**Hand-over note: visit to a delivery-robot fleet operator**

The customer runs delivery robots in restaurants, hotels and warehouses, and its own fitters repair them. It wants a round, self-driving indoor base to carry its tray towers and cabinets. It takes 1,000 a year and aims for a works cost of €1,900 each, without the tower.

What it must do:
- Carry 60 kg, with the load's centre up to 250 mm above the top face.
- Drive at 0.8 m/s and turn on the spot. Run 10 hours at 45 W average from 24 V.
- Stay within 560 mm across, everything included, with the top face no higher than 350 mm. Weigh 35 kg at most, so that two fitters can lift it.
- Cross door sills 8 mm high and climb 1:12 ramps, fully loaded. Hold on the ramp if power fails.
- Stop within 300 mm from full speed on the level when someone hits the stop. Staff must be able to push a dead robot away.
- Take a 250 N lean anywhere on its edge without breaking or tipping.
- See people, chair legs and table edges ahead.
- Survive drinks spilled on top.
- Let fitters change battery and drive wheels with hand tools.

What it must fit:
- Towers bolt down with M5 screws at 13 points, measured from the centre. Eight lie on radii of 140 and 190 mm, at 60, 120, 240 and 300 degrees from straight ahead. The others are at 140 ahead; 128 ahead, 158 each side; and 194 behind, 136 each side.
- Tower cables (24 V at 5 A, Ethernet, stop circuit) come down within 166 x 97 mm, centred 26 mm behind the middle.
- Existing docks give 29.4 V at 5 A through two contacts, 74 and 102 mm above the floor. The robot backs onto them.

## Design

**What the loads ask of the wheels**

I plan for a 28 kg robot, so 88 kg laden. A 1:12 ramp then pulls back with 88 x 9.81 x 0.083 = 72 N. On 165 mm tyres that is 3.0 N m per wheel, and 0.8 m/s is 93 rpm.

The sill is harder. A 75 mm caster meets an 8 mm step at 38 degrees. With about 270 N on the front pair, the push is 270 x tan 38 = 211 N, or 8.7 N m per wheel. The motors therefore need about 10 N m rated. The tyres also need enough weight on them to grip, and that settles the layout.

**Keeping the tyres pressed down**

Two driven wheels on the centre line turn the robot on the spot, and casters hold it level. With everything rigid, an 8 mm sill under the front casters lifts the tyres 8 x 170/300 = 4.5 mm, and drive is lost.

Drive wheels on sprung arms lose too. The sill asks for about 350 N on the tyres, but the empty robot weighs only 275 N, so such springs would lift it off its casters.

I choose a rocker on each side. The front caster touches the floor 40 mm ahead of the pivot, and the hub motor sits 90 mm behind it. Payload then presses the tyres by itself, and a light spring adds 24 N at each arm's tail. I estimate about 290 N on the pair when laden. The rocker swings 7 degrees each way, so the tyre follows 90 x sin 7 = 11 mm. Rubber buffers end the travel. The rear casters are fixed to the frame.

The price is a soft nose. I estimate that about 120 N on the empty deck's front edge rocks the body, so a small nose wheel waits 8.5 mm above the floor to catch it. Its twin waits under the tail.

**Hub motors with brakes on their shafts**

A geared motor beside each wheel would manage the ramp, which takes only 3.0 N m x 9.7 rad/s = 29 W. It adds a gearbox, a coupling and wheel bearings for the fitters to maintain. A 6.5 inch hub motor is one bought unit: 10 N m rated, 17 N m peak, with encoder and bearings.

Each has a spring-applied 6 N m brake, twice what the ramp needs. Together they give 12/0.0825 = 145 N, or 1.65 m/s2, and stop the laden robot in 0.8²/(2 x 1.65) = 0.19 m.

**A frame without tooling**

A cast base would need a large tool for 1,000 a year. With the cost aim in mind I build the frame from laser-cut sheet, sawn bar and turned pieces, and spend tooling money on the mouldings.

Payload goes from the 3 mm steel deck, with two welded ribs, through posts into a 4 mm S355 bottom plate. Two 15 x 25 mm aluminium keel bars stiffen the plate and carry the pivot axle in notches. A bent 4 mm steel bridge carries the rear casters.

The axle is one 20 mm square steel bar with turned journals, which keeps both rockers in line. With half the laden weight, 430 N, on one tyre, 94 mm outboard of the journal's shoulder, the nominal bending stress is at most 430 x 94/327 = 124 MPa.

The rockers are welded from 10 and 4 mm laser-cut steel and a pivot tube. The tube is bored after welding, so distortion does not reach the bushes. A milled clamp with four M5 screws holds each motor shaft's flat against the arm, and two dowels set the toe.

**A shell that slides past its sensors**

The towers occupy the top, so the lidar hangs under the deck and looks out through a slot about 43 mm high, centred 240 mm above the floor. It finds legs and people. A depth camera tilted 40 degrees up looks for table edges, and an ultrasonic unit faces ahead. Four blanked ports leave room for more.

The shells are 3 mm ABS, injection moulded. Thermoformed ones would need trimming, and bosses and ledges glued in, on every robot. The front shell draws forward out of its tool, and a gap in its slot wall lets it slide on past the lidar. The rear shell carries the switches, the stop button and the openings for charging.

A lean on the front rim goes into two 5 mm steel brackets. At 125 N each, 50 mm from the screw, they see 75 MPa.

**Power, stopping and charging**

Ten hours at 45 W is 450 Wh. A 24 V, 25 Ah pack holds 600 Wh and slides out at the rear, under the electronics shelf. Foam presses on both its ends, and its box and the liner above shut it in with 0.3 mm of play.

One normally closed loop feeds both brakes, two drive relays in series and the driver's stop input. Opening it drops them all, while the computer stays on. A release button lifts the brakes for pushing while it is held, with the drive cut. This needs power, because the brakes have no hand lever. It comes from the pack, or from a portable 24 V supply in the charge socket.

Two plated brass strips stand 5 mm proud at the dock's contact heights, on an acetal carrier with 8 mm of travel. Its two springs are 1.07 N/mm each. Pressed flush they push back with 2 x 1.07 x 13 = 28 N, and beyond that the shell takes the bump. Diodes on the power board keep the bare strips dead away from the dock.

Casters, driver, computer, sensors, relays and switches are bought.

**Cables that move with the rockers**

Motor cables rise in a free bow from the shaft ends to a clip just short of the driver. Each brake lead is clipped to its arm and again under the shelf, with a loop between that rolls as the arm swings. The battery leads pass round the rear corner of its box, and are clipped to the fixed bridge like the dock leads. Five grommets take leads through the shelf. The tower's sockets sit in a sealed well under the deck opening.

**Building it and opening it again**

The bottom plate comes first, with keel bars and pillars. Rockers, rear casters, charging unit and driver follow, then posts, the loaded shelf and the deck. With the chassis on its deck, the motors go in from below and the battery from behind. The shells slide on 1 mm low and are drawn up to the deck. A self-adhesive film in two halves then covers the gap round the rim.

To reach the battery, a fitter peels off the rear half of the rim's film, which is renewed afterwards, unclips two side strips, takes out ten screws, pulls the rear shell off, unplugs its leads and opens a lid with two more. Two of the ten sit in the deck's top, so a tower that covers them comes off too. A motor comes out after four clamp screws. Its leads unplug inside, however, so the shells come off first, and the tower too, because the robot lies on its deck.

**Check against the brief**

- **Payload 60 kg:** to be tested; the highest stress worked above is the axle's 124 MPa.
- **Load centre at 250 mm:** to be tested. I estimate that casters lift at 1.8 m/s2 in reverse with the centre at 300 mm, and the brakes give 1.65 fully laden. With 20 kg aboard they give up to 145/48 = 3.0, so whether a light tower then tips the robot has to be worked out before release.
- **Speed and turning on the spot:** met, 0.8 m/s at 93 rpm, where even 10 N m takes only 97 W of each motor's 280 W.
- **Ten hours:** to be tested with an aged pack. A 20 Ah pack would have only 30 Wh to spare, and the reserve kept for the brake release and ageing would use that up. Hence the 25 Ah: with a fifth lost, 25 x 24 x 0.8 = 480 Wh remain, which leaves 30 Wh for the reserve. It costs about 0.7 kg and 51 mm of length, which the posts allow only astern.
- **Size:** met. The turning circle over the charging strips is about 515 mm of the 560 allowed, and the top face is at 311 mm of 350.
- **Mass:** not shown yet. The design figure is 28 kg, but a piece-by-piece estimate is nearer 31 kg before wiring. That leaves 4 kg for the wiring under the limit of 35, so it must be weighed. At 31 kg the ramp asks for 3.1 N m per wheel, and the stop takes 0.20 m plus the brakes' delay.
- **8 mm sill:** forwards, to be tested; it needs a tyre friction of about 0.6. Backwards, missed: I estimate 3 mm laden, so the robot reverses only to dock. Does any of the customer's docks make it back over a sill?
- **Ramp:** torque met, 3.0 N m against 10 driving and 6 holding; the tyres' grip is to be tested.
- **Stopping:** 0.19 m plus the brakes' delay, if the tyres find a friction of about 145/250 = 0.6, since I estimate that braking forwards takes some 40 N off the pair's 290; to be tested.
- **250 N lean:** at the front the rim brackets are strong enough, since all 250 N over one of them gives 150 MPa against the 235 of S235; their plastic bosses and the sides and tail of the shell are to be tested. Just after reversing, with the rear casters swung forward, I estimate that about 190 N on the empty tail starts to tip the robot. The tail wheel, 215 mm behind the middle, catches it; 250 x 35/215 = 41 N of the robot's weight then balances the lean. It sits under the contact bracket, whose foot is notched for its screws. No keel bar stiffens the plate there, but the wheel carries at most 250 + 41 = 291 N, 45 mm behind the nearest pillar. The 64 mm of plate between the caster wells then see 291 x 45/171 = 77 MPa. Tipping at the sides counts as missed: how far the rockers let the empty robot roll there before their buffers stop it, and whether it then stands, has to be worked out.
- **Obstacle sensing:** to be tested.
- **Spills:** to be tested. The tower's nuts are blind, the well is sealed, and every other hole in the deck is filled by its screw. The 0.5 mm gap at the rim would let drips in, so a 0.2 mm film covers it, which peels off when a shell has to come off. Both boards are coated after soldering, with their plugs masked.
- **Tower and dock fit:** met, with 13 M5 nuts at the customer's points, a 166 x 97 mm opening centred 26 mm behind the middle, and strips at 74 and 102 mm, provided that a dock's foot plate, if it reaches under the tail wheel, is 8 mm thick at most. Does any of the customer's docks have a thicker one there?
- **Pushing a dead robot:** met while the stop loop is closed, from the pack's reserve or, with a fully flat pack, from a portable supply. A lever finds no room in the 3 mm between brake and arm, so a portable 24 V, 2 A supply has to come with each robot and plugs into the charge socket; it isn't among the model's parts yet. The brakes take 2 x 0.42 = 0.84 A of it through a diode of their own on the power board. While the button is held, a transistor there keeps the flat pack from drawing on the supply. The button springs back when let go, or a laden robot could roll off down a ramp; whether one person can hold it and push is to be tested.
- **Repair with hand tools:** met; the times are to be tested.
- **€1,900:** not costed, which must be done before release. The untooled frame, the bought hub motors and the limited number of moulds serve it.

The model that follows has no remedy yet for a lean on the sides or for the 8 mm sill in reverse. Please hold its release until the first, the tipping of a light tower and the cost are worked out and the customer has answered about its docks.

design.py (build123d, millimetres) builds the pieces and their assembly, and ends with product, the parts list, where each made piece names the folder of its shop programs. Its other words: bodies: what moves as one, the first standing still; joins: how the copies of a body hold; joints: a tree, each at 0 in the pose drawn; holds_by: the pair that keeps a setting, or hand, or load; stops: copies that meet at the end of a range; rolls: how it runs on the floor; springs: their two ends; cables: drawn only; order: each copy with the way it comes from, and how far; show: about six seconds of the product at work; along: threaded on before the wire is fixed; in_place: wound, tied or threaded where it sits; carries: the load of its use; yearly: how many are made in a year; spec: the ratings, loads, sizes and flows of such a product; drives: what moves each axis; tools: tool points with their payload. Part 1 of 3:

FILE: design.py
"""Round delivery robot chassis: two hub motors on rockers, four twin casters, a lidar in a slot. X forward, Y left, Z up."""
from functools import cache
from math import acos, cos, degrees, radians, sin, sqrt, tan

from build123d import *


SIDES = (1, -1)  # left, right
UP, DOWN, FORE, AFT = (0, 0, 1), (0, 0, -1), (1, 0, 0), (-1, 0, 0)
ON_BASE = (Align.CENTER, Align.CENTER, Align.MIN)
CLEAR = {3: 3.4, 4: 4.5, 5: 5.5, 6: 6.6}  # ISO 273 medium
PITCH = {3: 0.5, 4: 0.7, 5: 0.8, 6: 1}  # ISO 261 coarse
CLINCH_HOLE = {4: 5.4, 5: 6.4}
STANDOFF_HOLE, STANDOFF_H = {3: 4.2, 4: 7.1}, 10
CLIP = {6: (5, 11, 0.7), 15: (12, 23, 1.3)}  # DIN 6799 by shaft: groove, outside, thickness
PIN_PLAY, PIN_FLOAT, PIN_TIP, PIN_HEAD_H, PIN_HEAD_LIP = 0.06, 0.6, 2, 2.5, 1.75

# Shells
BODY_R, HEIGHT, SKIRT_Z = 250, 311, 42
WALL, DRAFT = 3, 0.6
INNER_R = BODY_R - WALL
EDGE_R, SEAM_GAP, REVEAL = 1, 0.5, 0.4
LIP_L, LIP_T = 4, 1.3
SLOT_Z, SLOT_H, SLOT_EDGE_R = 240, 43.5, 2
VEE_X, VEE_ANGLE, VEE_BLEND = 174, 30, 30
LIDAR_X, LIDAR_GAP, LIDAR_NOTCH = 192, 68, 56
PORT_Z, PORT_W, PORT_H, PORT_PITCH = 283, 53, 28, 37.75
PORT_LEDGE, PORT_SEAT_R, PORT_WINDOW, RIM_RIB_R, RIB_T = 3, 248.1, 20, 240, 1.8
BLANK_ANGLES = [s * k * PORT_PITCH for s in SIDES for k in (1, 2)]
BLANK_SINK, BLANK_INSET, BLANK_BEVEL = 0.6, 1, 40
NOTCH_W, NOTCH_DEPTH, NOTCH_SPREAD = 8, 1, 7  # in the rim's inner edge, a pair above each outermost port
HOOK_W, HOOK_T, HOOK_BARB, HOOK_NOSE, HOOK_PLAY = 10, 1, 0.6, 2.2, 0.1
CAMERA_X, CAMERA_Z, CAMERA_TILT = 243.5, 196.5, 40
SCOOP_FLAT, SCOOP_BLEND, SCOOP_BROW_R = 80, 45, 8
WINDOW_YS, WINDOW_D = (-27, 3, 28), 10
LAMP_Z, LAMP_D = 164, 5
LAMP_SEAT_X, LAMP_HOLE = 242.5, 5.1
COVER_Y, COVER_W, COVER_H, COVER_SCREWS = 199, 78, 36, 68
LUG_T, COVER_BEVEL, INSERT_D = 4.4, 1.9, 4
STRIP_Z, STRIP_W, STRIP_H, STRIP_R = 181.5, 29, 220, 6
STRIP_T, STRIP_SEAT_Y, SEAM_PAD_Y, STRIP_CATCH_Y = 1.5, 246.8, 244, 241
SEAM_X, SEAM_SCREWS, STRIP_HOOKS = -14.5, (-68, 0, 68), (40, 95)
BOSS_D, BOSS_HOLE, BOSS_CLEAR = 7, 2.9, 3.7  # for 3.5 mm thread-forming screws
PEG_D, PEG_HOLE, PEG_PITCH = 3, 3.2, 7.5  # a peg beside each boss keeps its bracket from turning
GUSSET_H = 24  # ties boss and peg to the drum
LEDGE_R, LEDGE_END_X, LEDGE_GAP_YS, LEDGE_PLAY = 242, 80, (75, 175), 0.6  # the gaps clear the casters
PANEL_X, PANEL_Z, PANEL_W, PANEL_H, PANEL_PITCH = -226, 268, 124, 44, 40  # rear switch pocket, just under the rim
BUTTON_D, SWITCH_D, JACK_D, SOCKET_D = 16, 20, 8, 16
MUSHROOM_ANGLE, MUSHROOM_Z = -151, 238  # the stop button, high on the right rear quarter
MUSHROOM_D, MUSHROOM_H, MUSHROOM_PROUD, DISH_D = 40, 24, 7, 48  # a flat palm takes it through its 4 mm stroke

# Deck
DECK_R, DECK_T = 246.5, 3
DECK_Z = HEIGHT - DECK_T
DECK_RIB_Y, DECK_RIB_L, DECK_RIB_H, DECK_RIB_TAPER, DECK_RIB_END = 91, 420, 22, 90, 8
WELL_X, WELL_L, WELL_W, WELL_Z, WELL_T = -26, 166, 97, 272, 1
WELL_BEAD, MODULE_THREAD = 4, 8  # the well is sealed to the deck, and the module nuts are blind
SOCKET_XS = (-45, -10, 25)  # data, power, stop loop
RIM_SEAL_R, RIM_SEAL_T = 242, 0.2  # clear of the module's screws
POSTS = [(x, s * 60) for x in (25, -75) for s in SIDES]
SIDE_POST_X, SIDE_POST_Y, SIDE_POST_HOLES = -28, 228, 20
SIDE_POST_SCREWS = [(SIDE_POST_X + k * SIDE_POST_HOLES / 2, s * SIDE_POST_Y) for s in SIDES for k in SIDES]
LIDAR_HANGERS = [(x, s * 37.5) for x in (167, 219) for s in SIDES]
RIM_SCREWS = [(171, s * 75) for s in SIDES]
TAIL_SCREWS = [(-194, s * 108) for s in SIDES]
RADIO_AT, RADIO_HOLES = (80, -190), 20
RADIO_SCREWS = [(RADIO_AT[0] + k * RADIO_HOLES / 2 * cos(radians(VEE_ANGLE)), RADIO_AT[1] - k * RADIO_HOLES / 2 * sin(radians(VEE_ANGLE))) for k in SIDES]
DECK_SCREWS = POSTS + SIDE_POST_SCREWS + LIDAR_HANGERS + RADIO_SCREWS + RIM_SCREWS + TAIL_SCREWS
DECK_HOLE, DECK_SINK = 4.8, 9  # ISO 10642 M4
MODULE_HOLES = [(r * cos(radians(a)), r * sin(radians(a))) for r in (140, 190) for a in (60, 120, 240, 300)] + [(140, 0)] + [(x, s * y) for x, y in ((128, 158), (-194, 136)) for s in SIDES]

# Wheels
WHEEL_D, WHEEL_W, TRACK, RIM_D = 165, 45, 362, 120
AXLE_Z = WHEEL_D / 2
SHAFT_D, SHAFT_FLAT, SHAFT_L, SHAFT_NECK = 15, 13.4, 40.3, 21.5
SHAFT_END_Y = TRACK / 2 - WHEEL_W / 2 - SHAFT_NECK - SHAFT_L
STATOR_R, STACK_L, SLOTS, MAGNETS, YOKE_R, BEARING_Z = 48, 24, 27, 30, 54.5, 8
BRAKE_D, BRAKE_L, BRAKE_DISC_T, BRAKE_GAP = 72, 18, 2, 0.2  # on the shaft's neck
CASTER_X, CASTER_Y, CASTER_D, CASTER_TYRE, CASTER_GAUGE = 150, 93.5, 75, 13, 38
CASTER_TRAIL, CASTER_H, CASTER_PLATE_T, CASTER_HOLES, CASTER_MARGIN = 20, 98, 2.5, (44, 66), 8
CASTERS = [(e * CASTER_X, s * CASTER_Y) for e in SIDES for s in SIDES]
NOSE_X, NOSE_Z, NOSE_D, FORK_W = 215, 28.5, 40, 21
NOSE_W, FORK_T, FORK_HOLES, NOSE_PIN_D = 17, 1.5, 24, 6

# Frame
PLATE_R, PLATE_Z, PLATE_T = 245, 51, 4
FLOOR_Z = PLATE_Z + PLATE_T
REAR_WELL_D, FRONT_WELL_D, FRONT_WELL_XS, WELL_MOUTH = 124, 127, (144, 156), 64  # a front caster moves forward as it rises, so its well opens through the plate's edge
WHEEL_WELL, WELL_MARGIN = (174, 53), 6
KEEL, KEEL_Y, KEEL_XS, KEEL_SCREW_XS, KEEL_NOTCH, KEEL_PLAY = (15, 25), 22, (-85, 215), (-75, -10, 55, 205), 3, 0.1
BRIDGE_T, BRIDGE_W, BRIDGE_SPAN, BRIDGE_L = 4, 64, 312, 368
BRIDGE_FEET = [(x, s * 174) for x in (-23, 0) for s in SIDES]
PILLAR_D, PILLAR_XS = 12, (-20, 20)
PILLAR_L = CASTER_H - FLOOR_Z
POST_AF, POST_L, TAP_DEPTH, PILOT_EXTRA = 16, 125, 13, 4
SIDE_POST = (40, 20)
SIDE_POST_L = DECK_Z - FLOOR_Z
SIDE_FACE_Y = SIDE_POST_Y + SIDE_POST[1] / 2
SHELF_R, SHELF_T, SHELF_NOSE, SHELF_W, SHELF_SCREW_Z = 238, 2, 96, 420, 196
SHELF_Z = FLOOR_Z + POST_L
SHELF_TOP = SHELF_Z + SHELF_T
GROMMETS, GROMMET_D = {"plus": (-168, -137), "minus": (-148, -102), "dock": (-135, 122), "left brake": (50, 80), "right brake": (50, -80)}, 22
BRACKET_T, BRACKET_W, BRACKET_TAIL, BRACKET_REACH, BOSS_RISE = 3, 18, 8, 17, 17
RIM_T, RIM_W, RIM_TAIL, RIM_REACH, RIM_RISE = 5, 24, 30, 50, 25  # 75 MPa under a 250 N lean on the rim
SKIRT_X, SKIRT_Y, SKIRT_SLOT = 108, 202, 8
SKIRT_FLOAT, SHELL_LIFT = 3, 1  # a shell slides on low and is drawn up to the deck; its skirt brackets stay clear of the plate

# Suspension: the rear casters are fast to the frame. On each side a rocker carries the front caster ahead of the pivot and the hub motor behind it,
# and a spring presses the tyre down. Thrust, and a sill against the front casters, add to the tyres' load. The nose wheel takes a lean on the nose, and its twin one on the tail
ARM_W, ARM_T, ARM_PLATE_T, ARM_XS, ARM_TAIL_W = 44, 4, 10, (-67, 24), 28
ARM_Y = SHAFT_END_Y + SHAFT_L - ARM_W / 2  # the end of the shaft's flat stops on the arm's edge and sets the track
ARM_Z = AXLE_Z + SHAFT_FLAT - SHAFT_D / 2
ARM_TOP = ARM_Z + ARM_PLATE_T
CHEEK_YS = [s * (ARM_W - ARM_T) / 2 for s in SIDES]
CHEEK_XS, CHEEK_TOP, CHEEK_END_Z, LUG_R, LUG_FOOT, TENON_L, PAD_LIP, WELD_PLAY = (-24, 180), 120, 108, 15, 8, 20, 5, 0.3
PIVOT_X, PIVOT_BAR, PIVOT_D, PIVOT_FLOAT = 90, 20, 15, 0.4
PIVOT_Z = FLOOR_Z + KEEL[1] - KEEL_NOTCH + PIVOT_BAR / 2
TUBE_D, TUBE_L, TUBE_LEAD_IN = 22, 54, 0.4  # faced to length, so that no welded size sets the rocker's float
BUSH_D, BUSH_L, BUSH_FLANGE, BUSH_PRESS = 17, 9, (23, 1), 0.05
PIVOT_SHOULDER_Y, PIVOT_GROOVE_Y = ARM_Y - TUBE_L / 2 - BUSH_FLANGE[1], ARM_Y + TUBE_L / 2 + BUSH_FLANGE[1] + PIVOT_FLOAT
SWING = 7  # follows a dip or ridge of 11 mm under the drive wheel
CLAMP_L, CLAMP_W, CLAMP_H, CLAMP_EDGE_R, CLAMP_GAP, CLAMP_HOLES = 45, 30, 25, 1, 0.6, (24, 18)  # four M5 at 5 N m
CLAMP_BED = CLAMP_GAP + SHAFT_D / 2 - SHAFT_FLAT  # the shaft's axis, from the clamp's face
DOWELS, DOWEL_D, DOWEL_L, DOWEL_PRESS, DOWEL_PLAY = [(k * 18, 0) for k in SIDES], 4, 16, 0.02, 0.03  # set the wheel's toe
BUFFER_D, BUFFER_H, BUFFER_TIP = 15, 15, 13
BUFFER_SQUEEZE = 1.5  # of the upper pair at the end of the swing, so that they stop the tyre short of the shelf
BUFFER_REACH = (PIVOT_Z + (ARM_Z - PIVOT_Z) / cos(radians(SWING)) - FLOOR_Z - BUFFER_H) / tan(radians(SWING))
BUFFER_X = PIVOT_X - BUFFER_REACH + BUFFER_TIP / 2
STOP_T, STOP_W, STOP_JAW, STOP_REACH, STOP_TOE = 4, 36, 13, 18, 44
STOP_HOLES = [(k * 10, -36) for k in SIDES]
STOP_Z = PIVOT_Z + (ARM_TOP + BUFFER_H - PIVOT_Z) * cos(radians(SWING)) + BUFFER_REACH * sin(radians(SWING)) + BUFFER_H - BUFFER_SQUEEZE
ARM_SPRING_D, ARM_SPRING_WIRE, ARM_SPRING_FREE, ARM_SPRING_COILS = 22, 1.6, 68.5, 7  # 24 N as fitted, 5 N with the tyre hanging

# Battery, which slides out astern under the shelf
BATTERY_X, BATTERY = -45.5, (256, 95, 65)
PAD, PAD_SQUEEZE = (80, 26, 5), 1.6
BOX_T, BOX_END_H = 1.5, 62
BOX_L, BOX_W = BATTERY[0] + 2 * (PAD[2] - PAD_SQUEEZE), BATTERY[1] + 0.6  # the foam alone would not hold the pack sideways
LINER, BATTERY_HEADROOM = (250, 90, 1.5), 0.3  # insulates the pack from the standoffs' heads
BATTERY_Z = SHELF_Z - LINER[2] - BATTERY_HEADROOM - BATTERY[2]
BOX_Z = BATTERY_Z - BOX_T
EAR_X, EAR_L, EAR_SPAN, EAR_HOLES = 20.5, 70, 136, (50, 120)  # the ears lie between the posts
LID_Z, LID_H, LID_T = 157, 30, 3

# Charging contacts. They stand 5 mm proud and give 8, so the drum takes a bump. The carrier floats on its pins, and tilts freely if the dock presses one end
CONTACT_Z, CONTACT_PITCH, CONTACT_PROUD, CONTACT_TRAVEL = 88, 28, 5, 8
CONTACT_L, CONTACT_W, CONTACT_T, CONTACT_HOLES = 80, 10, 1.5, 102
CARRIER_X, CARRIER = -227, (116, 46, 8)
BACKER_TENON, BACKER_PLAY = (20, 7), 0.2
BACKER_SIDE_PLAY = 0.6  # the tenon is as thick as the acetal sheet comes
GUIDE_X, GUIDE_PITCH, GUIDE_D, GUIDE_BODY_D, GUIDE_SCREW_X, GUIDE_SCREW_Y, GUIDE_T = -203, 80, 6, 9, -218, 24, 3
CONTACT_CROWN = CARRIER_X - CARRIER[2] + BODY_R + CONTACT_PROUD - CONTACT_T
CARRIER_BORES, CARRIER_BORE_D = [(s * GUIDE_PITCH / 2, 0) for s in SIDES], 6.8
GUIDE_STEP, GUIDE_GROOVE, GUIDE_THREAD = GUIDE_X - CARRIER_X - CONTACT_TRAVEL, GUIDE_X - CARRIER_X + CARRIER[2], 9
CONTACT_SPRING_D, CONTACT_SPRING_WIRE, CONTACT_SPRING_FREE, CONTACT_SPRING_COILS = 12, 1, 32, 7

# Sensors and electronics
LIDAR_TOP, LIDAR_BASE_Z, LIDAR_TIP_Z, LIDAR_HOLES, LIDAR_PLUG_Z, BAFFLE_X = 293, 266, 214, (44, 26), 276, 143
SENSOR_SHEET = 2
CAMERA_BACK, CAMERA_HOLES, CAMERA_BOSS_X, CAMERA_BOSS_Y, CAMERA_BOSS_Z = 29.5, 40, 230, 28, 152
DRIVER_X, DRIVER_Z, DRIVER, DRIVER_HOLES, MOTOR_PLUG_Y, MOTOR_PLUG_Z = 150, 122, (97, 151, 52), (24, 142), 58, 142
DRIVER_SHEET, DRIVER_WEB_X, DRIVER_WEB_W, DRIVER_MARGIN = 3, 110, 90, 8
DRIVER_PLUGS = {"plus": (-28, -50), "minus": (-38, -50), "bus": (-33, -26), "resistor": (-33, -6), "stop": (-33, 40)}
COMPUTER_X, COMPUTER, COMPUTER_HOLES = -148, (114, 150, 48), (90, 162)
COMPUTER_PORTS = {"camera": (42, 12), "bus": (-42, 12), "lidar": (-28, 30), "host": (-14, 30), "module": (0, 30), "service": (28, 30)}
COMPUTER_SIDE_PORT, PLUG_L = (25, 30), 10
IMU_HOLES = 46
POWER_Y, MINUS_Y, RESISTOR_Y, TAP_PITCH = GROMMETS["plus"][1], GROMMETS["minus"][1], -186, 12
MOTOR_LEAD_D, POWER_LEAD_D, LIGHT_LEAD_D, CLIP_H, ARM_CLIP_H = 7, 4.2, 3, 18, 30
MOTOR_CLIP_X, POWER_CLIP_X, BATTERY_CLIP_YS, BRAKE_CLIP_X, BRAKE_LOOP_X, DOCK_CLIP_X, DOCK_CLIP_YS = 73, 78, (-110, -81), 20, -58, -168, (104, 82)
TERMINAL_Z, BRIDGE_LEAD_Z = SHELF_TOP + CLIP_H, CASTER_H + BRIDGE_T + CLIP_H
RELAY, BYPASS_X = (32, 32, 38), -36  # of the two drive relays in series, the rear one bypasses the precharge resistor
SWITCHGEAR = {"fuse": ((-112, POWER_Y), (60, 24, 24)), "bypass": ((BYPASS_X, POWER_Y), RELAY), "relay": ((28, POWER_Y), RELAY), "minus": ((-62, MINUS_Y), (40, 14, 24)),
              "precharge": ((BYPASS_X, RESISTOR_Y), (RELAY[0], 16, 16)), "resistor": ((58, RESISTOR_Y), (50, 16, 16))}
BOARD_T, BOARD_HOLE, HEADER_H = 1.6, 3.2, 7
BOARD_Z = SHELF_Z + STANDOFF_H
POWER_BOARD_AT, POWER_BOARD = (-40, 140), (130, 90)
POWER_BOARD_HOLES = [(x, s * 40) for x in (-60, 0, 60) for s in SIDES]
POWER_PLUGS = {"supply": (-57, 25.5), "charge": (-57, 9), "jack": (-57, -7), "dock": (-57, -23), "computer": (-14, -37), "lidar": (14, -38),
               "bypass": (29, -38), "relay": (45, -38), "driver stop": (45, 15), "link": (58, -14), "module loop": (58, 8), "button loop": (58, 24), "module": (-22, 37),
               "release": (44, 39), "right brake": (11, 39), "left brake": (21, 39)}
SENSOR_BOARD_AT, SENSOR_BOARD = (64, 0), (54, 72)
SENSOR_BOARD_HOLES = [(k * 22, s * 31) for k in SIDES for s in SIDES]
SENSOR_PLUGS = {"link": (0, 29), "sonar": (20, 12), "lamp": (20, -12), "imu": (-20, 12), "host": (-20, -14)}
SERVICE_BACK, SERVICE_SHIFT, SERVICE_HOLES, SERVICE_T = 14, -10, 18, 3
ANTENNA_Y = 110

CAMERA_FACE = Plane((CAMERA_X, 0, CAMERA_Z), x_dir=(0, 1, 0), z_dir=(cos(radians(CAMERA_TILT)), 0, sin(radians(CAMERA_TILT))))
MUSHROOM_WAY = Vector(FORE).rotate(Axis.Z, MUSHROOM_ANGLE)
DISH_FLOOR = Plane(MUSHROOM_WAY * (BODY_R + MUSHROOM_PROUD - MUSHROOM_H) + Vector(0, 0, MUSHROOM_Z), UP, MUSHROOM_WAY)
SKIRT_BOSSES = {e: [(e * (SKIRT_X + BRACKET_REACH), s * SKIRT_Y, FLOOR_Z + SKIRT_FLOAT + BOSS_RISE) for s in SIDES] for e in SIDES}
RIM_BOSSES = [(x + RIM_REACH, y, DECK_Z - RIM_RISE) for x, y in RIM_SCREWS]
CAMERA_BOSSES = [(CAMERA_BOSS_X, s * CAMERA_BOSS_Y, CAMERA_BOSS_Z) for s in SIDES]
REAR_BOSSES = SKIRT_BOSSES[-1] + [(x - BRACKET_REACH, y, DECK_Z - BOSS_RISE) for x, y in TAIL_SCREWS]


# ---- Shared features ----

def grid(pitch, x=0, y=0):
    """The four corners of a hole pattern about (x, y)."""
    return [(x + k * pitch[0] / 2, y + s * pitch[1] / 2) for k in SIDES for s in SIDES]


def facing(x, y, z, way):
    return Location(Plane((x, y, z), z_dir=way))


def vee_face(y):
    """The slot's back wall at y, looking out of it."""
    turn = radians(VEE_ANGLE if y > 0 else -VEE_ANGLE)
    return Plane((VEE_X - y * tan(turn), y, SLOT_Z), x_dir=(-sin(turn), cos(turn), 0), z_dir=(cos(turn), sin(turn), 0))


def seam(side):
    """From the left seam at the strip's mid height to either seam."""
    return Pos(0, 0, STRIP_Z) * Rot(90 - 90 * side, 0, 0)


def nearest(sketch, point):
    return sketch.vertices().sort_by_distance(Vector(point))[0]


def bent_section(plane, t, *points):
    """Sheet t thick, to the left of the line through the points, bent at an inside radius of t."""
    face = [Vector(p) for p in points]
    lefts = [(b - a).normalized().rotate(Axis.Z, 90) for a, b in zip(face, face[1:])]
    back = [p + (m + n) * (t / (1 + m.dot(n))) for p, m, n in zip(face, lefts[:1] + lefts, lefts + lefts[-1:])]
    with BuildSketch(plane) as section:
        Polygon(*face, *back[::-1], align=None)
        for p, q, m, n in zip(face[1:], back[1:], lefts, lefts[1:]):
            outer, inner = (p, q) if m.cross(n).Z > 0 else (q, p)
            fillet(nearest(section, inner), t)
            fillet(nearest(section, outer), 2 * t)
    return section.sketch


def outline(plane, *corners):
    """A closed outline; a third number rounds that corner."""
    with BuildSketch(plane) as profile:
        Polygon(*[c[:2] for c in corners], align=None)
        for corner in corners:
            if len(corner) > 2:
                fillet(nearest(profile, corner[:2]), corner[2])
    return profile.sketch


def circles(plane, d, points):
    with BuildSketch(plane) as pattern:
        with Locations(*points):
            Circle(d / 2)
    return pattern.sketch


def pierce(d, points, plane=Plane.XY):
    """Holes right through the piece in hand."""
    extrude(circles(plane, d, points), amount=2 * BODY_R, both=True, mode=Mode.SUBTRACT)


def turned(*profile):
    """Adds a body of revolution about Z from (radius, z) corners."""
    revolve(outline(Plane.XZ, *profile), Axis.Z)


def block(xs, ys, zs, mode=Mode.ADD):
    with Locations(tuple(sum(span) / 2 for span in (xs, ys, zs))):
        Box(*(abs(b - a) for a, b in (xs, ys, zs)), mode=mode)


def hexagon(af, z0, z1, mode=Mode.ADD):
    with BuildSketch(Plane.XY.offset(z0)) as flats:
        RegularPolygon(af / 2, 6, major_radius=False)
    extrude(flats.sketch, amount=z1 - z0, mode=mode)


@cache
def tapped_hole(d, depth):
    """A blind thread below z = 0, with its pilot hole and drill point."""
    core, floor = (d - PITCH[d]) / 2, -depth - PILOT_EXTRA
    with BuildPart() as hole:
        turned((0, 0), (0, floor - core * tan(radians(31))), (core, floor), (core, -depth), (d / 2, -depth), (d / 2, 0))
    return hole.part


def tap(d, places, depth=TAP_DEPTH):
    add([place * tapped_hole(d, depth) for place in places], mode=Mode.SUBTRACT)


def snap_hook(plane, root, catch, edge, way):
    """Reaches along the plane's X from root in to catch, and takes hold of the edge that lies on its side way. Its 45 degree back lets go when prised."""
    face, tip, thinning = edge - HOOK_PLAY, catch - HOOK_NOSE, 0.15
    corners = [(root, face - HOOK_T - thinning), (tip, face - HOOK_T), (tip, face - 0.1), (catch - HOOK_BARB - 0.3, face + HOOK_BARB), (catch - HOOK_BARB, face + HOOK_BARB), (catch, face), (root, face)]
    with BuildPart() as hook:
        extrude(outline(plane, *[(depth, way * across) for depth, across in corners]), amount=HOOK_W, both=True)
        plan = outline(Plane(plane.origin, plane.x_dir, plane.y_dir), (root, HOOK_W / 2), (tip, HOOK_W / 2 - thinning), (tip, thinning - HOOK_W / 2), (root, -HOOK_W / 2))
        extrude(plan, amount=2 * edge, both=True, mode=Mode.INTERSECT)
    return hook.part


# ---- Mouldings ----

def slot_wedge(grow):
    """The room between the slot's floor and ceiling, which open forward by the draft."""
    half = lambda x: SLOT_H / 2 + grow + (x - BODY_R) * tan(radians(DRAFT))
    far = BODY_R + 20
    with BuildPart() as wedge:
        extrude(outline(Plane.XZ, (0, SLOT_Z - half(0)), (far, SLOT_Z - half(far)), (far, SLOT_Z + half(far)), (0, SLOT_Z + half(0))), amount=far + 10, both=True)
    return wedge.part


def scan_slot(grow):
    """The lidar's slot: a vee that blends into the drum at both ends."""
    reach, far = BODY_R - VEE_BLEND + 0.05, BODY_R + 10
    run_out = VEE_ANGLE + degrees(acos((VEE_X * cos(radians(VEE_ANGLE)) - VEE_BLEND) / reach))
    polar = lambda r, angle: Vector(r, 0).rotate(Axis.Z, angle)
    blend = [polar(reach, run_out) + polar(VEE_BLEND - grow, a) for a in (VEE_ANGLE, (VEE_ANGLE + run_out) / 2, run_out)]
    with BuildPart() as slot:
        with BuildSketch(Plane.XY.offset(SLOT_Z)):
            with BuildLine():
                Line((VEE_X - grow / cos(radians(VEE_ANGLE)), 0), blend[0])
                ThreePointArc(*blend)
                Polyline(blend[2], (blend[2].X, far), (far, far), (far, 0))
                mirror(about=Plane.XZ)
            make_face()
        extrude(amount=SLOT_H, both=True)
        add(slot_wedge(grow), mode=Mode.INTERSECT)
    return slot.part


def scoop(grow):
    """The dish through which the depth camera looks up."""
    with BuildPart() as dish:
        with BuildSketch(Plane(CAMERA_FACE.origin, CAMERA_FACE.x_dir, -CAMERA_FACE.y_dir)):
            with Locations((0, SCOOP_BLEND)):
                SlotCenterToCenter(SCOOP_FLAT, 2 * (SCOOP_BLEND + grow))
        extrude(amount=SCOOP_BLEND, both=True)
        split(bisect_by=Plane.XY.offset(SLOT_Z), keep=Keep.BOTTOM)
    return dish.part


def half_drum(end, inside=False):
    """The front (1) or rear (-1) half of the drum, or of the room in it, which is open above and below."""
    low, high, r, edge = (0, HEIGHT + SKIRT_Z, INNER_R, ()) if inside else (SKIRT_Z, HEIGHT, BODY_R, (EDGE_R,))
    with BuildPart() as drum:
        revolve(outline(Plane.YZ, (0, low), (-end * r, low, *edge), (-end * r, high, *edge), (0, high)), Axis.Z, 180)
    return drum.part


@cache
def front_form(inside=False):
    with BuildPart() as form:
        add(half_drum(1, inside))
        add(scan_slot(WALL * inside), mode=Mode.SUBTRACT)
        add(scoop(WALL * inside), mode=Mode.SUBTRACT)
        brow = form.edges(Select.LAST).filter_by(lambda e: abs((e @ 0.5).Y) < SCOOP_FLAT).group_by(lambda e: (e @ 0.5).Z > SLOT_Z - SLOT_H / 2 - 2 * WALL)[-1]
        fillet(brow, SCOOP_BROW_R - WALL * inside)
        if not inside:  # the edges of slot and scoop on the drum
            on_drum = form.edges().filter_by(lambda e: Vector((e @ 0.5).X, (e @ 0.5).Y).length > BODY_R - 0.1)
            fillet(on_drum.filter_by(lambda e: e.geom_type not in (GeomType.LINE, GeomType.CIRCLE)), SLOT_EDGE_R)
    return form.part


@cache
def lidar_way():
    """Notches in floor and ceiling and a gap in the wall, so that the shell slides on past the lidar."""
    with BuildPart() as way:
        for width, depth, wall in ((LIDAR_GAP, -28, True), (LIDAR_GAP, 28, False), (LIDAR_NOTCH, -28, False)):
            with BuildSketch(Plane.XY.offset(SLOT_Z)):
                with BuildLine():
                    Polyline((LIDAR_X, -width / 2), (BAFFLE_X, -width / 2 - 0.6), (BAFFLE_X, width / 2 + 0.6), (LIDAR_X, width / 2))
                    CenterArc((LIDAR_X, 0), width / 2, -90, 180)
                make_face()
            extrude(amount=depth)
            if wall:
                add(slot_wedge(0), mode=Mode.INTERSECT)
    return way.part


def round_bar(r):
    """The drum out to r, far past both ends."""
    return Solid.make_cylinder(r, 4 * HEIGHT, Plane((0, 0, -2 * HEIGHT), AFT, UP))


@cache
def port(angle):
    """An oval recess with a window in its floor: bevelled for a blank, plain for the sensor at the nose."""
    inset, bevel = (BLANK_INSET, BLANK_BEVEL) if angle else (0, 1)
    sag = PORT_SEAT_R - sqrt(PORT_SEAT_R**2 - (PORT_W / 2) ** 2)
    floor = Plane.YZ.offset(PORT_SEAT_R).shift_origin((PORT_SEAT_R, 0, PORT_Z))
    floor = Plane(Rot(0, 0, angle) * floor.location)
    pull = Vector(FORE if abs(angle) < 45 else (0, angle / abs(angle), 0))
    with BuildPart() as tool:
        for rise in (-2, 3):
            flare = tan(radians(bevel))
            with BuildSketch(floor.offset(rise)):
                SlotOverall(PORT_W + 2 * ((rise + sag) * flare - inset), PORT_H + 2 * (rise * flare - inset))
        loft(ruled=True)
        add(round_bar(PORT_SEAT_R), mode=Mode.SUBTRACT)
        with BuildPart():
            with BuildSketch(Plane(floor.origin + pull * 12, pull.cross(Vector(UP)), -pull)):
                if angle:
                    Rectangle(PORT_WINDOW, PORT_H - 2 * PORT_LEDGE + 1.2)
                else:
                    SlotOverall(PORT_W - 2 * PORT_LEDGE + 1.2, PORT_H - 2 * PORT_LEDGE + 1.2)
            extrude(amount=26, taper=DRAFT)
            add(round_bar(BODY_R - 1), mode=Mode.INTERSECT)
            add(round_bar(INNER_R - 0.5), mode=Mode.SUBTRACT)
    return tool.part


def cover_blank(face, gap):
    """The service cover's plate, bevelled at both ends, less a gap all round."""
    with BuildPart() as plate:
        for depth, ends, edges in ((0, 0, 0), (WALL, COVER_BEVEL, 0.1)):
            with BuildSketch(face.offset(-depth)):
                RectangleRounded(COVER_W - 2 * (gap + ends), COVER_H - 2 * (gap + edges), 2 - gap)
        loft(ruled=True)
    return plate.part


def screw_bosses(places):
    """Cored bosses that stand on the inside of the drum along the tool's pull."""
    with BuildPart() as bosses:
        for x, y, z in places:
            length = sqrt(INNER_R**2 - (abs(y) - BOSS_D) ** 2) - abs(x) + 1
            with Locations(facing(x, y, z, FORE if x > 0 else AFT)):
                Cone(BOSS_D / 2, BOSS_D / 2 + length * tan(radians(DRAFT)), length, align=ON_BASE)
                Cone(BOSS_HOLE / 2, BOSS_HOLE / 2 - length * tan(radians(DRAFT)), length, align=ON_BASE, mode=Mode.SUBTRACT)
        add(round_bar(INNER_R + 0.5), mode=Mode.INTERSECT)
    return bosses.part


def bracket_seats(bosses, t):
    """Bosses, each in an upright gusset that its bracket bears on, with a peg toward the drum's mid height that reaches through a bracket t thick."""
    with BuildPart() as seats:
        for x, y, z in bosses:
            end, tip = (1 if x > 0 else -1), abs(x) - t
            length = sqrt(INNER_R**2 - (abs(y) - PEG_D) ** 2) - tip + 1
            with Locations(facing(end * tip, y, z + (PEG_PITCH if z < STRIP_Z else -PEG_PITCH), (end, 0, 0))):
                Cone(PEG_D / 2, PEG_D / 2 + length * tan(radians(DRAFT)), length, align=ON_BASE)
            add([drafted((end * (tip + length), x), (y - RIB_T / 2, y + RIB_T / 2), (z + s * (BOSS_D / 2 - 1), z + s * GUSSET_H / 2), end * (tip + length)) for s in SIDES])
        add(round_bar(INNER_R + 0.5), mode=Mode.INTERSECT)
        add(screw_bosses(bosses))
    return seats.part


def ledges(end):
    """Ribs under the edges of deck and bottom plate, by which the shell lifts the frame. In its middle it forks over the plate, and stands on it when pressed down hard."""
    rib = lambda z, below=INNER_R + 0.5, above=INNER_R + 0.5: [(below, z), (LEDGE_R, z + 0.15), (LEDGE_R, z + RIB_T - 0.15), (above, z + RIB_T)]
    under, over, throat = PLATE_Z - LEDGE_PLAY - RIB_T, FLOOR_Z + SHELL_LIFT + LEDGE_PLAY, PLATE_R + 1
    fork = rib(under, above=throat) + rib(over, below=throat)
    middle, flanks = [(-LEDGE_GAP_YS[0], LEDGE_GAP_YS[0])], [(s * LEDGE_GAP_YS[1], s * BODY_R) for s in SIDES]
    with BuildPart() as ribs:
        for section, bands in ((rib(DECK_Z - RIB_T), middle + flanks), (rib(under), flanks), (fork, middle)):
            with BuildPart():
                revolve(outline(Plane.YZ, *[(-end * r, z) for r, z in section]), Axis.Z, 180)
                add(Compound([drafted((end * BODY_R, end * LEDGE_END_X), ys, (0, HEIGHT), end * BODY_R) for ys in bands]), mode=Mode.INTERSECT)
    return ribs.part


@cache
def rim_notches():
    with BuildPart() as notches:
        with BuildSketch(Plane.XY.offset(DECK_Z)):
            with Locations(*[Rot(0, 0, s * 2 * PORT_PITCH + k * NOTCH_SPREAD) * Pos(INNER_R, 0) for s in SIDES for k in SIDES]):
                Rectangle(2 * NOTCH_DEPTH, NOTCH_W)
        extrude(amount=2 * DECK_T, taper=-1)
    return notches.part


@cache
def front_fittings():
    """Ribs beside the ports, lugs behind the service opening, screw bosses and ledges."""
    with BuildPart() as fittings:
        near = PORT_H / 2 - PORT_LEDGE
        for s in SIDES:
            rib = [(INNER_R + 0.5, near), (RIM_RIB_R, near + 0.15), (RIM_RIB_R, near + RIB_T - 0.3), (INNER_R + 0.5, near + RIB_T)]
            revolve(outline(Plane.YZ, *[(-r, PORT_Z + s * h) for r, h in rib]), Axis.Z, 180)
        for s in SIDES:
            root = vee_face(COVER_Y).offset(-WALL)
            for shift, taper in ((0, 0), (LUG_T / cos(radians(VEE_ANGLE)), 0.4)):
                with BuildSketch(Plane(root.origin - Vector(shift, 0, 0), root.x_dir, root.z_dir)):
                    with Locations((s * (COVER_SCREWS / 2 + 1), 0)):
                        Rectangle(14 - taper, 11 - taper)
            loft(ruled=True)
        add([screw_bosses(CAMERA_BOSSES), bracket_seats(SKIRT_BOSSES[1], BRACKET_T), bracket_seats(RIM_BOSSES, RIM_T), ledges(1)])
        with Locations(facing(LAMP_SEAT_X, 0, LAMP_Z, FORE)):
            Cylinder(LAMP_D / 2 + RIB_T, INNER_R + 1 - LAMP_SEAT_X, align=ON_BASE)
            Cylinder(LAMP_D / 2 - 0.2, INNER_R + 1 - LAMP_SEAT_X, align=ON_BASE, mode=Mode.SUBTRACT)
    return fittings.part


def drafted(xs, ys, zs, at):
    """A block that thins by the draft from the first x to the second, with the section ys by zs where x is at."""
    grow = 2 * abs(at - xs[0]) * tan(radians(DRAFT))
    with BuildPart() as wedge:
        with BuildSketch(Plane((xs[0], sum(ys) / 2, sum(zs) / 2), (0, 1, 0), (xs[1] - xs[0], 0, 0))):
            Rectangle(abs(ys[1] - ys[0]) + grow, abs(zs[1] - zs[0]) + grow)
        extrude(amount=abs(xs[1] - xs[0]), taper=DRAFT)
    return wedge.part


def lips():
    """The front shell tucks under the rear one."""
    return [drafted((1, -LIP_L), (s * (INNER_R + 0.1), s * (INNER_R + LIP_T)), (SKIRT_Z + SEAM_GAP, HEIGHT - SEAM_GAP), 0) for s in SIDES]


def make_front_shell():
    cover = vee_face(COVER_Y)
    with BuildPart() as shell:
        add(front_form())
        add(front_form(inside=True), mode=Mode.SUBTRACT)
        add(lidar_way(), mode=Mode.SUBTRACT)
        add(cover_blank(cover, 0), mode=Mode.SUBTRACT)
        add(front_fittings())
        add([port(angle) for angle in (0, *BLANK_ANGLES)], mode=Mode.SUBTRACT)
        add(rim_notches(), mode=Mode.SUBTRACT)
        add(lips())
        extrude(circles(cover, INSERT_D, [(s * COVER_SCREWS / 2, 0) for s in SIDES]), amount=-2 * (WALL + LUG_T), mode=Mode.SUBTRACT)  # M3 heat-set inserts
        pierce(LAMP_HOLE, [(0, LAMP_Z)], Plane.YZ)
        extrude(circles(CAMERA_FACE, WINDOW_D, [(y, 0) for y in WINDOW_YS]), amount=2 * WALL, both=True, mode=Mode.SUBTRACT)
    return shell.part


def switch_pocket(grow):
    with BuildPart() as pocket:
        for x, flare in ((PANEL_X + grow, 0), (-BODY_R - 5, 1.5)):
            with BuildSketch(Plane.YZ.offset(x)):
                with Locations((0, PANEL_Z)):
                    RectangleRounded(PANEL_W + 2 * (grow + flare), PANEL_H + 2 * (grow + flare), 12 + grow + flare)
        loft(ruled=True)
    return pocket.part


def stop_dish(grow):
    """The stop button's seat, whose 45 degree wall leaves room for fingers and draws astern."""
    floor = DISH_D / 2 + grow * tan(radians(45 / 2))
    with BuildPart() as dish:
        with Locations(DISH_FLOOR.offset(-grow)):
            Cone(floor, floor + MUSHROOM_H, MUSHROOM_H, align=ON_BASE)
    return dish.part


@cache
def rear_form(inside=False):
    with BuildPart() as form:
        add(half_drum(-1, inside))
        add(switch_pocket(WALL * inside), mode=Mode.SUBTRACT)
        add(stop_dish(WALL * inside), mode=Mode.SUBTRACT)
    return form.part


def strip_outline(y, gap, front):
    back, top = gap - STRIP_W, STRIP_H / 2 - gap
    return outline(Plane.XZ.offset(-y), (front, -top), (front, top), (back, top, STRIP_R - gap), (back, -top, STRIP_R - gap))


@cache
def strip_seat():
    """The recess for a side strip, with the seam screws' countersinks and the slots for its hooks."""
    with BuildPart() as seat:
        extrude(strip_outline(STRIP_SEAT_Y, 0, 0), amount=2 * WALL, dir=(0, 1, 0), taper=-1)
        with Locations(*[facing(SEAM_X, STRIP_SEAT_Y, z, (0, -1, 0)) for z in SEAM_SCREWS]):
            Cylinder(CLEAR[3] / 2, WALL, align=ON_BASE)
            Cone(3.36, CLEAR[3] / 2, 3.36 - CLEAR[3] / 2, align=ON_BASE)  # ISO 10642 M3
        for s in SIDES:
            for z in STRIP_HOOKS:
                block((SEAM_X - HOOK_W / 2 - 0.2, SEAM_X + HOOK_W / 2 + 0.2), (STRIP_SEAT_Y - WALL, BODY_R), (s * (z - 3), s * z))
    return seat.part


@cache
def seam_pad():
    """The flat pad behind a strip's recess, and the ribs that its hooks catch on."""
    with BuildPart() as pad:
        add(drafted((-80, -SEAM_GAP), (SEAM_PAD_Y, BODY_R), (-STRIP_H / 2 - WALL, STRIP_H / 2 + WALL), SEAM_X))
        add([drafted((-65, -5), (STRIP_CATCH_Y, BODY_R), (s * z, s * (z + RIB_T)), SEAM_X - HOOK_W) for s in SIDES for z in STRIP_HOOKS])
        add(round_bar(INNER_R + 0.5), mode=Mode.INTERSECT)
    return pad.part


BUTTON_HOLE = BUTTON_D + 0.5
PANEL_HOLES = {0: BUTTON_HOLE, -PANEL_PITCH: SWITCH_D + 0.5, PANEL_PITCH: JACK_D + 0.3}


def make_rear_shell():
    with BuildPart() as shell:
        add(rear_form())
        add(rear_form(inside=True), mode=Mode.SUBTRACT)
        split(bisect_by=Plane.YZ.offset(-SEAM_GAP), keep=Keep.BOTTOM)
        add([seam(s) * seam_pad() for s in SIDES])
        add([seam(s) * strip_seat() for s in SIDES], mode=Mode.SUBTRACT)
        add([drafted((0, -LIP_L - SEAM_GAP), (s * (STRIP_SEAT_Y - 0.2), s * (BODY_R - STRIP_T)), (0, 2 * HEIGHT), 0) for s in SIDES], mode=Mode.SUBTRACT)
        add([bracket_seats(REAR_BOSSES, BRACKET_T), ledges(-1)])
        extrude(circles(DISH_FLOOR, BUTTON_HOLE, [(0, 0)]), amount=-WALL, mode=Mode.SUBTRACT)
        for y, d in PANEL_HOLES.items():
            pierce(d, [(y, PANEL_Z)], Plane.YZ)
        with BuildSketch(Plane.YZ.offset(2 * WALL - INNER_R)):
            with Locations(*[(0, CONTACT_Z + s * CONTACT_PITCH / 2) for s in SIDES]):
                RectangleRounded(CONTACT_L + 6, CONTACT_W + 5, 3)
        extrude(amount=-4 * WALL, taper=1, mode=Mode.SUBTRACT)
    return shell.part


@cache
def make_side_strip():
    with BuildPart() as strip:
        extrude(strip_outline(STRIP_SEAT_Y, REVEAL, -SEAM_GAP), amount=2 * WALL, dir=(0, 1, 0))
        add(round_bar(BODY_R - STRIP_T), mode=Mode.SUBTRACT)
        for s in SIDES:
            for z in STRIP_HOOKS:
                add(snap_hook(Plane.YZ.offset(SEAM_X), BODY_R, STRIP_CATCH_Y, z, s))
                block((-22, -6), (STRIP_SEAT_Y, BODY_R), (s * (z - 12), s * (z - 11)))  # seating rib
        add(round_bar(BODY_R), mode=Mode.INTERSECT)
    return strip.part


def port_cap(face_r, inset=0):
    """An oval that fills a port, with a snap hook above and below."""
    with BuildPart() as cap:
        with BuildSketch(Plane.YZ.offset(RIM_RIB_R)):
            SlotOverall(PORT_W - 2 * (REVEAL + inset), PORT_H - 2 * (REVEAL + inset))
        extrude(amount=20)
        add(round_bar(face_r), mode=Mode.INTERSECT)
        add(round_bar(PORT_SEAT_R), mode=Mode.SUBTRACT)
        add([snap_hook(Plane.XZ, PORT_SEAT_R + 0.5, RIM_RIB_R, PORT_H / 2 - PORT_LEDGE, s) for s in SIDES])
    return cap.part


@cache
def make_port_blank():
    return port_cap(BODY_R - BLANK_SINK, BLANK_INSET)


def make_service_cover():
    with BuildPart() as cover:
        add(cover_blank(Plane.XY, REVEAL))
        for s in SIDES:
            block((s * (COVER_SCREWS / 2 - 4), s * COVER_W), (-4.5, 4.5), (-WALL / 2, 0), Mode.SUBTRACT)
        pierce(CLEAR[3], [(s * COVER_SCREWS / 2, 0) for s in SIDES])
    return cover.part


# ---- Frame ----

def make_deck():
    with BuildPart() as deck:
        with BuildSketch():
            Circle(DECK_R)
            with Locations((WELL_X, 0)):
                RectangleRounded(WELL_L, WELL_W, 1, mode=Mode.SUBTRACT)
        extrude(amount=DECK_T)
        pierce(CLINCH_HOLE[5], MODULE_HOLES)
        with Locations(*[(x, y, DECK_T) for x, y in DECK_SCREWS]):
            CounterSinkHole(DECK_HOLE / 2, DECK_SINK / 2, counter_sink_angle=90)
    return deck.part


@cache
def make_deck_rib():
    end, knee = DECK_RIB_L / 2, DECK_RIB_L / 2 - DECK_RIB_TAPER
    with BuildPart() as rib:
        extrude(outline(Plane.XZ, (-end, 0), (-end, -DECK_RIB_END, 3), (-knee, -DECK_RIB_H), (knee, -DECK_RIB_H), (end, -DECK_RIB_END, 3), (end, 0)), amount=DECK_T / 2, both=True)
    return rib.part


BRIDGE_SCREWS = [(-CASTER_X - x, y) for x, y in BRIDGE_FEET]
PILLARS = [(-CASTER_X - x, 0) for x in PILLAR_XS]
KEEL_SCREWS = [(x, s * KEEL_Y) for s in SIDES for x in KEEL_SCREW_XS]
PIVOT_SCREWS = [(PIVOT_X, s * KEEL_Y) for s in SIDES]
BUFFERS = [(BUFFER_X, s * ARM_Y) for s in SIDES]
STOP_SCREWS = [(BUFFER_X + x, s * (ARM_Y + y)) for s in SIDES for x, y in STOP_HOLES]
FORK_SCREWS = [(e * NOSE_X + k * FORK_HOLES / 2, 0) for e in SIDES for k in SIDES]
GUIDE_SCREWS = [(GUIDE_SCREW_X, s * GUIDE_SCREW_Y) for s in SIDES]
SKIRT_SCREWS = grid((2 * SKIRT_X, 2 * SKIRT_Y))
BOX_SCREWS = grid(EAR_HOLES, BATTERY_X + EAR_X)
IMU_SCREWS = [(0, s * IMU_HOLES / 2) for s in SIDES]


def make_bottom_plate():
    with BuildPart() as plate:
        with BuildSketch() as blank:
            Circle(PLATE_R)
            with Locations(*[(0, s * TRACK / 2) for s in SIDES]):
                RectangleRounded(*WHEEL_WELL, 12, mode=Mode.SUBTRACT)
            for width, inboard in ((CLAMP_L, SHAFT_END_Y - WELL_MARGIN), (BRAKE_D, SHAFT_END_Y + SHAFT_L)):  # clamp, motor and brake come out downward
                with Locations(*[(0, s * (inboard + TRACK / 2) / 2) for s in SIDES]):
                    RectangleRounded(width + 2 * WELL_MARGIN, TRACK / 2 - inboard, 5, mode=Mode.SUBTRACT)
            for s in SIDES:
                centre, front = Vector(sum(FRONT_WELL_XS) / 2, s * CASTER_Y), Vector(FRONT_WELL_XS[1], s * CASTER_Y)
                SlotCenterPoint(centre, front, FRONT_WELL_D, mode=Mode.SUBTRACT)
                with Locations(Plane(front, x_dir=front, z_dir=UP)):
                    Rectangle(FRONT_WELL_D, WELL_MOUTH, align=(Align.MIN, Align.CENTER), mode=Mode.SUBTRACT)
            fillet(blank.vertices().filter_by(lambda v: abs(v.Y) > 1 and Vector(v).length > PLATE_R - 0.1), 3)
        extrude(amount=PLATE_T)
        pierce(REAR_WELL_D, CASTERS[2:])
        pierce(CLEAR[4], POSTS + SIDE_POST_SCREWS + STOP_SCREWS + GUIDE_SCREWS)
        pierce(CLEAR[5], PILLARS + BRIDGE_SCREWS + KEEL_SCREWS)
        pierce(CLEAR[6], PIVOT_SCREWS)
        pierce(4, FORK_SCREWS + SKIRT_SCREWS + BUFFERS)
    return plate.part

@cache
def make_keel_bar():
    """Stiffens the plate from the rear posts to the nose wheel. Its notch sets the pivot axle square."""
    (width, height), seat = KEEL, (PIVOT_BAR + KEEL_PLAY) / 2
    with BuildPart() as bar:
        block(KEEL_XS, (-width / 2, width / 2), (0, height))
        block((PIVOT_X - seat, PIVOT_X + seat), (-width, width), (height - KEEL_NOTCH, height), Mode.SUBTRACT)
        pierce(CLEAR[6], [(PIVOT_X, 0)])
        tap(5, [facing(x, 0, 0, DOWN) for x in KEEL_SCREW_XS])
    return bar.part


@cache
def make_caster_bridge():
    leg, toe, edge = BRIDGE_SPAN / 2, BRIDGE_L / 2, BRIDGE_W / 2
    with BuildPart() as bridge:
        extrude(bent_section(Plane.YZ, BRIDGE_T, (-toe, 0), (-leg, 0), (-leg, PILLAR_L), (leg, PILLAR_L), (leg, 0), (toe, 0)), amount=edge, both=True)
        for s in SIDES:  # the toes clear the drum
            extrude(outline(Plane.XY, (9, s * toe), (edge, s * toe), (edge, s * (leg + 2 * BRIDGE_T + 1))), amount=BRIDGE_T, both=True, mode=Mode.SUBTRACT)
        pierce(CLEAR[5], BRIDGE_FEET)
        pierce(CLINCH_HOLE[5], [p for s in SIDES for p in grid(CASTER_HOLES, 0, s * CASTER_Y)])
        pierce(CLEAR[5], [(x, 0) for x in PILLAR_XS])
    return bridge.part


def make_driver_bracket():
    """Stands on the pivot axle, and holds the motor driver above the front casters' travel."""
    foot, seat = PIVOT_Z + PIVOT_BAR / 2, DRIVER_Z - DRIVER_SHEET
    reach, wing = (pitch / 2 + DRIVER_MARGIN for pitch in DRIVER_HOLES)
    with BuildPart() as bracket:
        extrude(bent_section(Plane.XZ, DRIVER_SHEET, (PIVOT_X - PIVOT_BAR / 2, foot), (DRIVER_WEB_X, foot), (DRIVER_WEB_X, seat), (DRIVER_X, seat)), amount=DRIVER_WEB_W / 2, both=True)
        block((DRIVER_X - reach, DRIVER_X + reach), (-wing, wing), (seat, DRIVER_Z))
        pierce(CLEAR[6], PIVOT_SCREWS)
        pierce(CLINCH_HOLE[4], grid(DRIVER_HOLES, DRIVER_X))
    return bracket.part


@cache
def make_bridge_pillar():
    with BuildPart() as pillar:
        Cylinder(PILLAR_D / 2, PILLAR_L, align=ON_BASE)
        chamfer(pillar.edges().filter_by(GeomType.CIRCLE), 0.5)
        tap(5, [Pos(0, 0, PILLAR_L), facing(0, 0, 0, DOWN)])
    return pillar.part


@cache
def make_post():
    with BuildPart() as post:
        hexagon(POST_AF, 0, POST_L)
        tap(6, [Pos(0, 0, POST_L)])
        tap(4, [facing(0, 0, 0, DOWN)])
    return post.part


SPACER_THREADS, SPACER_DEPTH = [(SEAM_X - SIDE_POST_X, STRIP_Z + z - FLOOR_Z) for z in SEAM_SCREWS], 8
SHELF_BOLTS = [(0, SIDE_POST_L / 2 + k * (SHELF_SCREW_Z - STRIP_Z)) for k in SIDES]  # either end may be up


@cache
def make_side_post():
    with BuildPart() as post:
        Box(*SIDE_POST, SIDE_POST_L, align=ON_BASE)
        tap(4, [facing(k * SIDE_POST_HOLES / 2, 0, z, way) for k in SIDES for z, way in ((0, DOWN), (SIDE_POST_L, UP))])
        tap(3, [facing(x, SIDE_POST[1] / 2, z, (0, 1, 0)) for x, z in SPACER_THREADS], SPACER_DEPTH)
        pierce(CLEAR[4], SHELF_BOLTS, Plane.XZ)
    return post.part


def ear_holes(size):
    return [(0, s * (size[1] / 2 + 6)) for s in SIDES]


SERVICE_PLACE = Location(vee_face(COVER_Y)) * Pos(SERVICE_SHIFT, 0, -SERVICE_BACK)
SERVICE_FEET = [(k * SERVICE_HOLES / 2, 14) for k in SIDES]
SHELF_NUTS = (grid(COMPUTER_HOLES, COMPUTER_X) + [(x + u, y + v) for (x, y), size in SWITCHGEAR.values() for u, v in ear_holes(size)]
              + [tuple((SERVICE_PLACE * Pos(u, 0, w)).position)[:2] for u, w in SERVICE_FEET])
BOARD_SCREWS = [(x + u, y + v) for (x, y), holes in ((POWER_BOARD_AT, POWER_BOARD_HOLES), (SENSOR_BOARD_AT, SENSOR_BOARD_HOLES)) for u, v in holes]


def make_shelf():
    tab, top = SIDE_POST_Y - SIDE_POST[1] / 2, SHELF_SCREW_Z - SHELF_Z + 9
    with BuildPart() as shelf:
        Cylinder(SHELF_R, SHELF_T, align=ON_BASE)
        block((-BODY_R, SHELF_NOSE), (-SHELF_W / 2, SHELF_W / 2), (0, SHELF_T), Mode.INTERSECT)
        extrude(bent_section(Plane.YZ.offset(SIDE_POST_X), SHELF_T, (-tab, top), (-tab, 0), (tab, 0), (tab, top)), amount=SIDE_POST[0] / 2, both=True)
        pierce(CLINCH_HOLE[4], [(SIDE_POST_X, SHELF_SCREW_Z - SHELF_Z)], Plane.XZ)
        pierce(CLEAR[6], POSTS)
        pierce(GROMMET_D, GROMMETS.values())
        pierce(CLINCH_HOLE[4], SHELF_NUTS)
        pierce(CLEAR[4], BOX_SCREWS)
        pierce(STANDOFF_HOLE[3], BOARD_SCREWS)
        pierce(STANDOFF_HOLE[4], IMU_SCREWS)  # flush underneath, where the battery slides
    return shelf.part


def open_box(t, length, width, height, end_height, flange_x, flange_l, flange_span):
    """A folded box, length x width inside, with a flange turned out on each long side."""
    side, end, toe = width / 2 + t, length / 2 + t, flange_span / 2
    with BuildPart() as box:
        extrude(bent_section(Plane.YZ, t, (-toe, height - t), (-side, height - t), (-side, 0), (side, 0), (side, height - t), (toe, height - t)), amount=length / 2 - 1.5 * t, both=True)
        for e in SIDES:
            block((flange_x + e * flange_l / 2, e * length), (-toe, toe), (height - 3 * t, height), Mode.SUBTRACT)
        extrude(bent_section(Plane.XZ, t, (-end, end_height), (-end, 0), (end, 0), (end, end_height)), amount=width / 2 - 1.5 * t, both=True)
    return box.part


@cache
def make_cable_well():
    depth = DECK_Z - WELL_Z
    with BuildPart() as well:
        add(open_box(WELL_T, WELL_L, WELL_W, depth, depth - 0.3, 0, WELL_L - 3 * WELL_T, 142))
        pierce(CLEAR[4], [(x - WELL_X, y) for x, y in POSTS])
        pierce(SOCKET_D + 0.3, [(x - WELL_X, 0) for x in SOCKET_XS])
    return well.part


def make_well_seal():
    """One bead up the well's four corners and round its rim, which the deck presses flat."""
    depth = DECK_Z - WELL_Z
    with BuildPart() as bead:
        with BuildSketch(Plane.XY.offset(depth)):
            Rectangle(WELL_L + 2 * WELL_BEAD, WELL_W + 2 * WELL_T)
            Rectangle(WELL_L, WELL_W, mode=Mode.SUBTRACT)
        extrude(amount=-WELL_BEAD)
        with BuildSketch(Plane.XY.offset(depth)):
            with Locations(*grid([side + 2 * WELL_T - WELL_BEAD for side in (WELL_L, WELL_W)])):
                Rectangle(WELL_BEAD, WELL_BEAD)
        extrude(amount=-depth - WELL_T / 2)
        add(make_cable_well(), mode=Mode.SUBTRACT)
    return bead.part


@cache
def make_rim_seal():
    """Half a ring of film over the gap between deck and shell. It is peeled off before its shell, and renewed."""
    with BuildPart() as seal:
        add(sleeve(2 * (BODY_R - EDGE_R), 2 * RIM_SEAL_R, RIM_SEAL_T))
        split(bisect_by=Plane.YZ)
    return seal.part


def make_battery_box():
    """Open astern, where a tab on each side takes the lid."""
    mouth, side, toe = -BOX_L / 2, BOX_W / 2, EAR_SPAN / 2
    with BuildPart() as box:
        add(open_box(BOX_T, BOX_L, BOX_W, SHELF_Z - BOX_Z, BOX_END_H, EAR_X, EAR_L, EAR_SPAN))
        split(bisect_by=Plane.YZ.offset(mouth + 3 * BOX_T))
        for s in SIDES:
            extrude(bent_section(Plane.XY.offset(LID_Z - BOX_Z), BOX_T, *[(mouth, s * toe), (mouth, s * side), (0, s * side)][::s]), amount=LID_H / 2, both=True)
        pierce(CLINCH_HOLE[4], grid(EAR_HOLES, EAR_X))
        pierce(CLINCH_HOLE[4], [(s * EAR_HOLES[1] / 2, LID_Z - BOX_Z) for s in SIDES], Plane.YZ)
    return box.part


def make_battery_lid():
    with BuildPart() as lid:
        with BuildSketch():
            RectangleRounded(EAR_SPAN, LID_H, 4)
        extrude(amount=LID_T)
        pierce(CLEAR[5], [(s * EAR_HOLES[1] / 2, 0) for s in SIDES])  # wide, for the box's four bends
    return lid.part


def make_battery_liner():
    with BuildPart() as liner:
        Box(*LINER, align=ON_BASE)
    return liner.part


@cache
def make_battery_pad():
    with BuildPart() as pad:
        Box(*PAD, align=ON_BASE)
    return pad.part


def angle_bracket(t=BRACKET_T, width=BRACKET_W, tail=BRACKET_TAIL, reach=BRACKET_REACH, rise=BOSS_RISE):
    """Adds an angle that meets a screw of deck or plate at the origin, and a shell's boss and peg at x = reach."""
    extrude(bent_section(Plane.XZ, t, (-tail, 0), (reach, 0), (reach, rise + PEG_PITCH + t + 2)), amount=width / 2, both=True)
    pierce(BOSS_CLEAR, [(0, rise)], Plane.YZ)
    pierce(PEG_HOLE, [(0, rise + PEG_PITCH)], Plane.YZ)


@cache
def make_shell_bracket():
    with BuildPart() as bracket:
        angle_bracket()
        pierce(CLINCH_HOLE[4], [(0, 0)])
    return bracket.part


@cache
def make_skirt_bracket():
    """The tip of a screw in the plate pegs it fore and aft, and leaves height and width to the moulding."""
    with BuildPart() as bracket:
        angle_bracket()
        with BuildSketch():
            SlotOverall(SKIRT_SLOT, CLEAR[4], rotation=90)
        extrude(amount=BRACKET_T, mode=Mode.SUBTRACT)
    return bracket.part


@cache
def make_rim_bracket():
    with BuildPart() as bracket:
        angle_bracket(RIM_T, RIM_W, RIM_TAIL, RIM_REACH, RIM_RISE)
        pierce(4, [(0, 0)])
    return bracket.part


def make_lidar_bracket():
    """Hangs the lidar under the deck; its tail screens the gap in the slot's wall."""
    t, rise, tail = SENSOR_SHEET, DECK_Z - LIDAR_TOP - SENSOR_SHEET, BAFFLE_X + SENSOR_SHEET - LIDAR_X
    with BuildPart() as bracket:
        extrude(bent_section(Plane.YZ, t, (-46, rise), (-26, rise), (-26, 0), (26, 0), (26, rise), (46, rise)), amount=34, both=True)
        extrude(bent_section(Plane.XZ, t, (tail, LIDAR_TIP_Z - LIDAR_TOP), (tail, 0), (0, 0)), amount=20, both=True)
        block((tail - t, tail), (-40, 40), (LIDAR_TIP_Z - LIDAR_TOP, -22))
        pierce(CLINCH_HOLE[4], [(x - LIDAR_X, y) for x, y in LIDAR_HANGERS])
        pierce(CLEAR[3], grid(LIDAR_HOLES))
        with BuildSketch(Plane.YZ.offset(tail)):
            with Locations((0, LIDAR_PLUG_Z - LIDAR_TOP)):
                SlotOverall(28, 12)
        extrude(amount=-t, mode=Mode.SUBTRACT)
    return bracket.part


def make_camera_bracket():
    back = CAMERA_FACE.offset(-CAMERA_BACK)
    top, knee = (back.from_local_coords((0, v)) for v in (9, (back.origin.X - CAMERA_BOSS_X) / sin(radians(CAMERA_TILT))))
    with BuildPart() as bracket:
        extrude(bent_section(Plane.XZ, SENSOR_SHEET, (knee.X, CAMERA_BOSS_Z - 7), (knee.X, knee.Z), (top.X, top.Z)), amount=CAMERA_BOSS_Y + 8, both=True)
        pierce(CLEAR[3], [(s * CAMERA_HOLES / 2, 0) for s in SIDES], back)
        pierce(4, [(s * CAMERA_BOSS_Y, CAMERA_BOSS_Z) for s in SIDES], Plane.YZ)
    return bracket.part
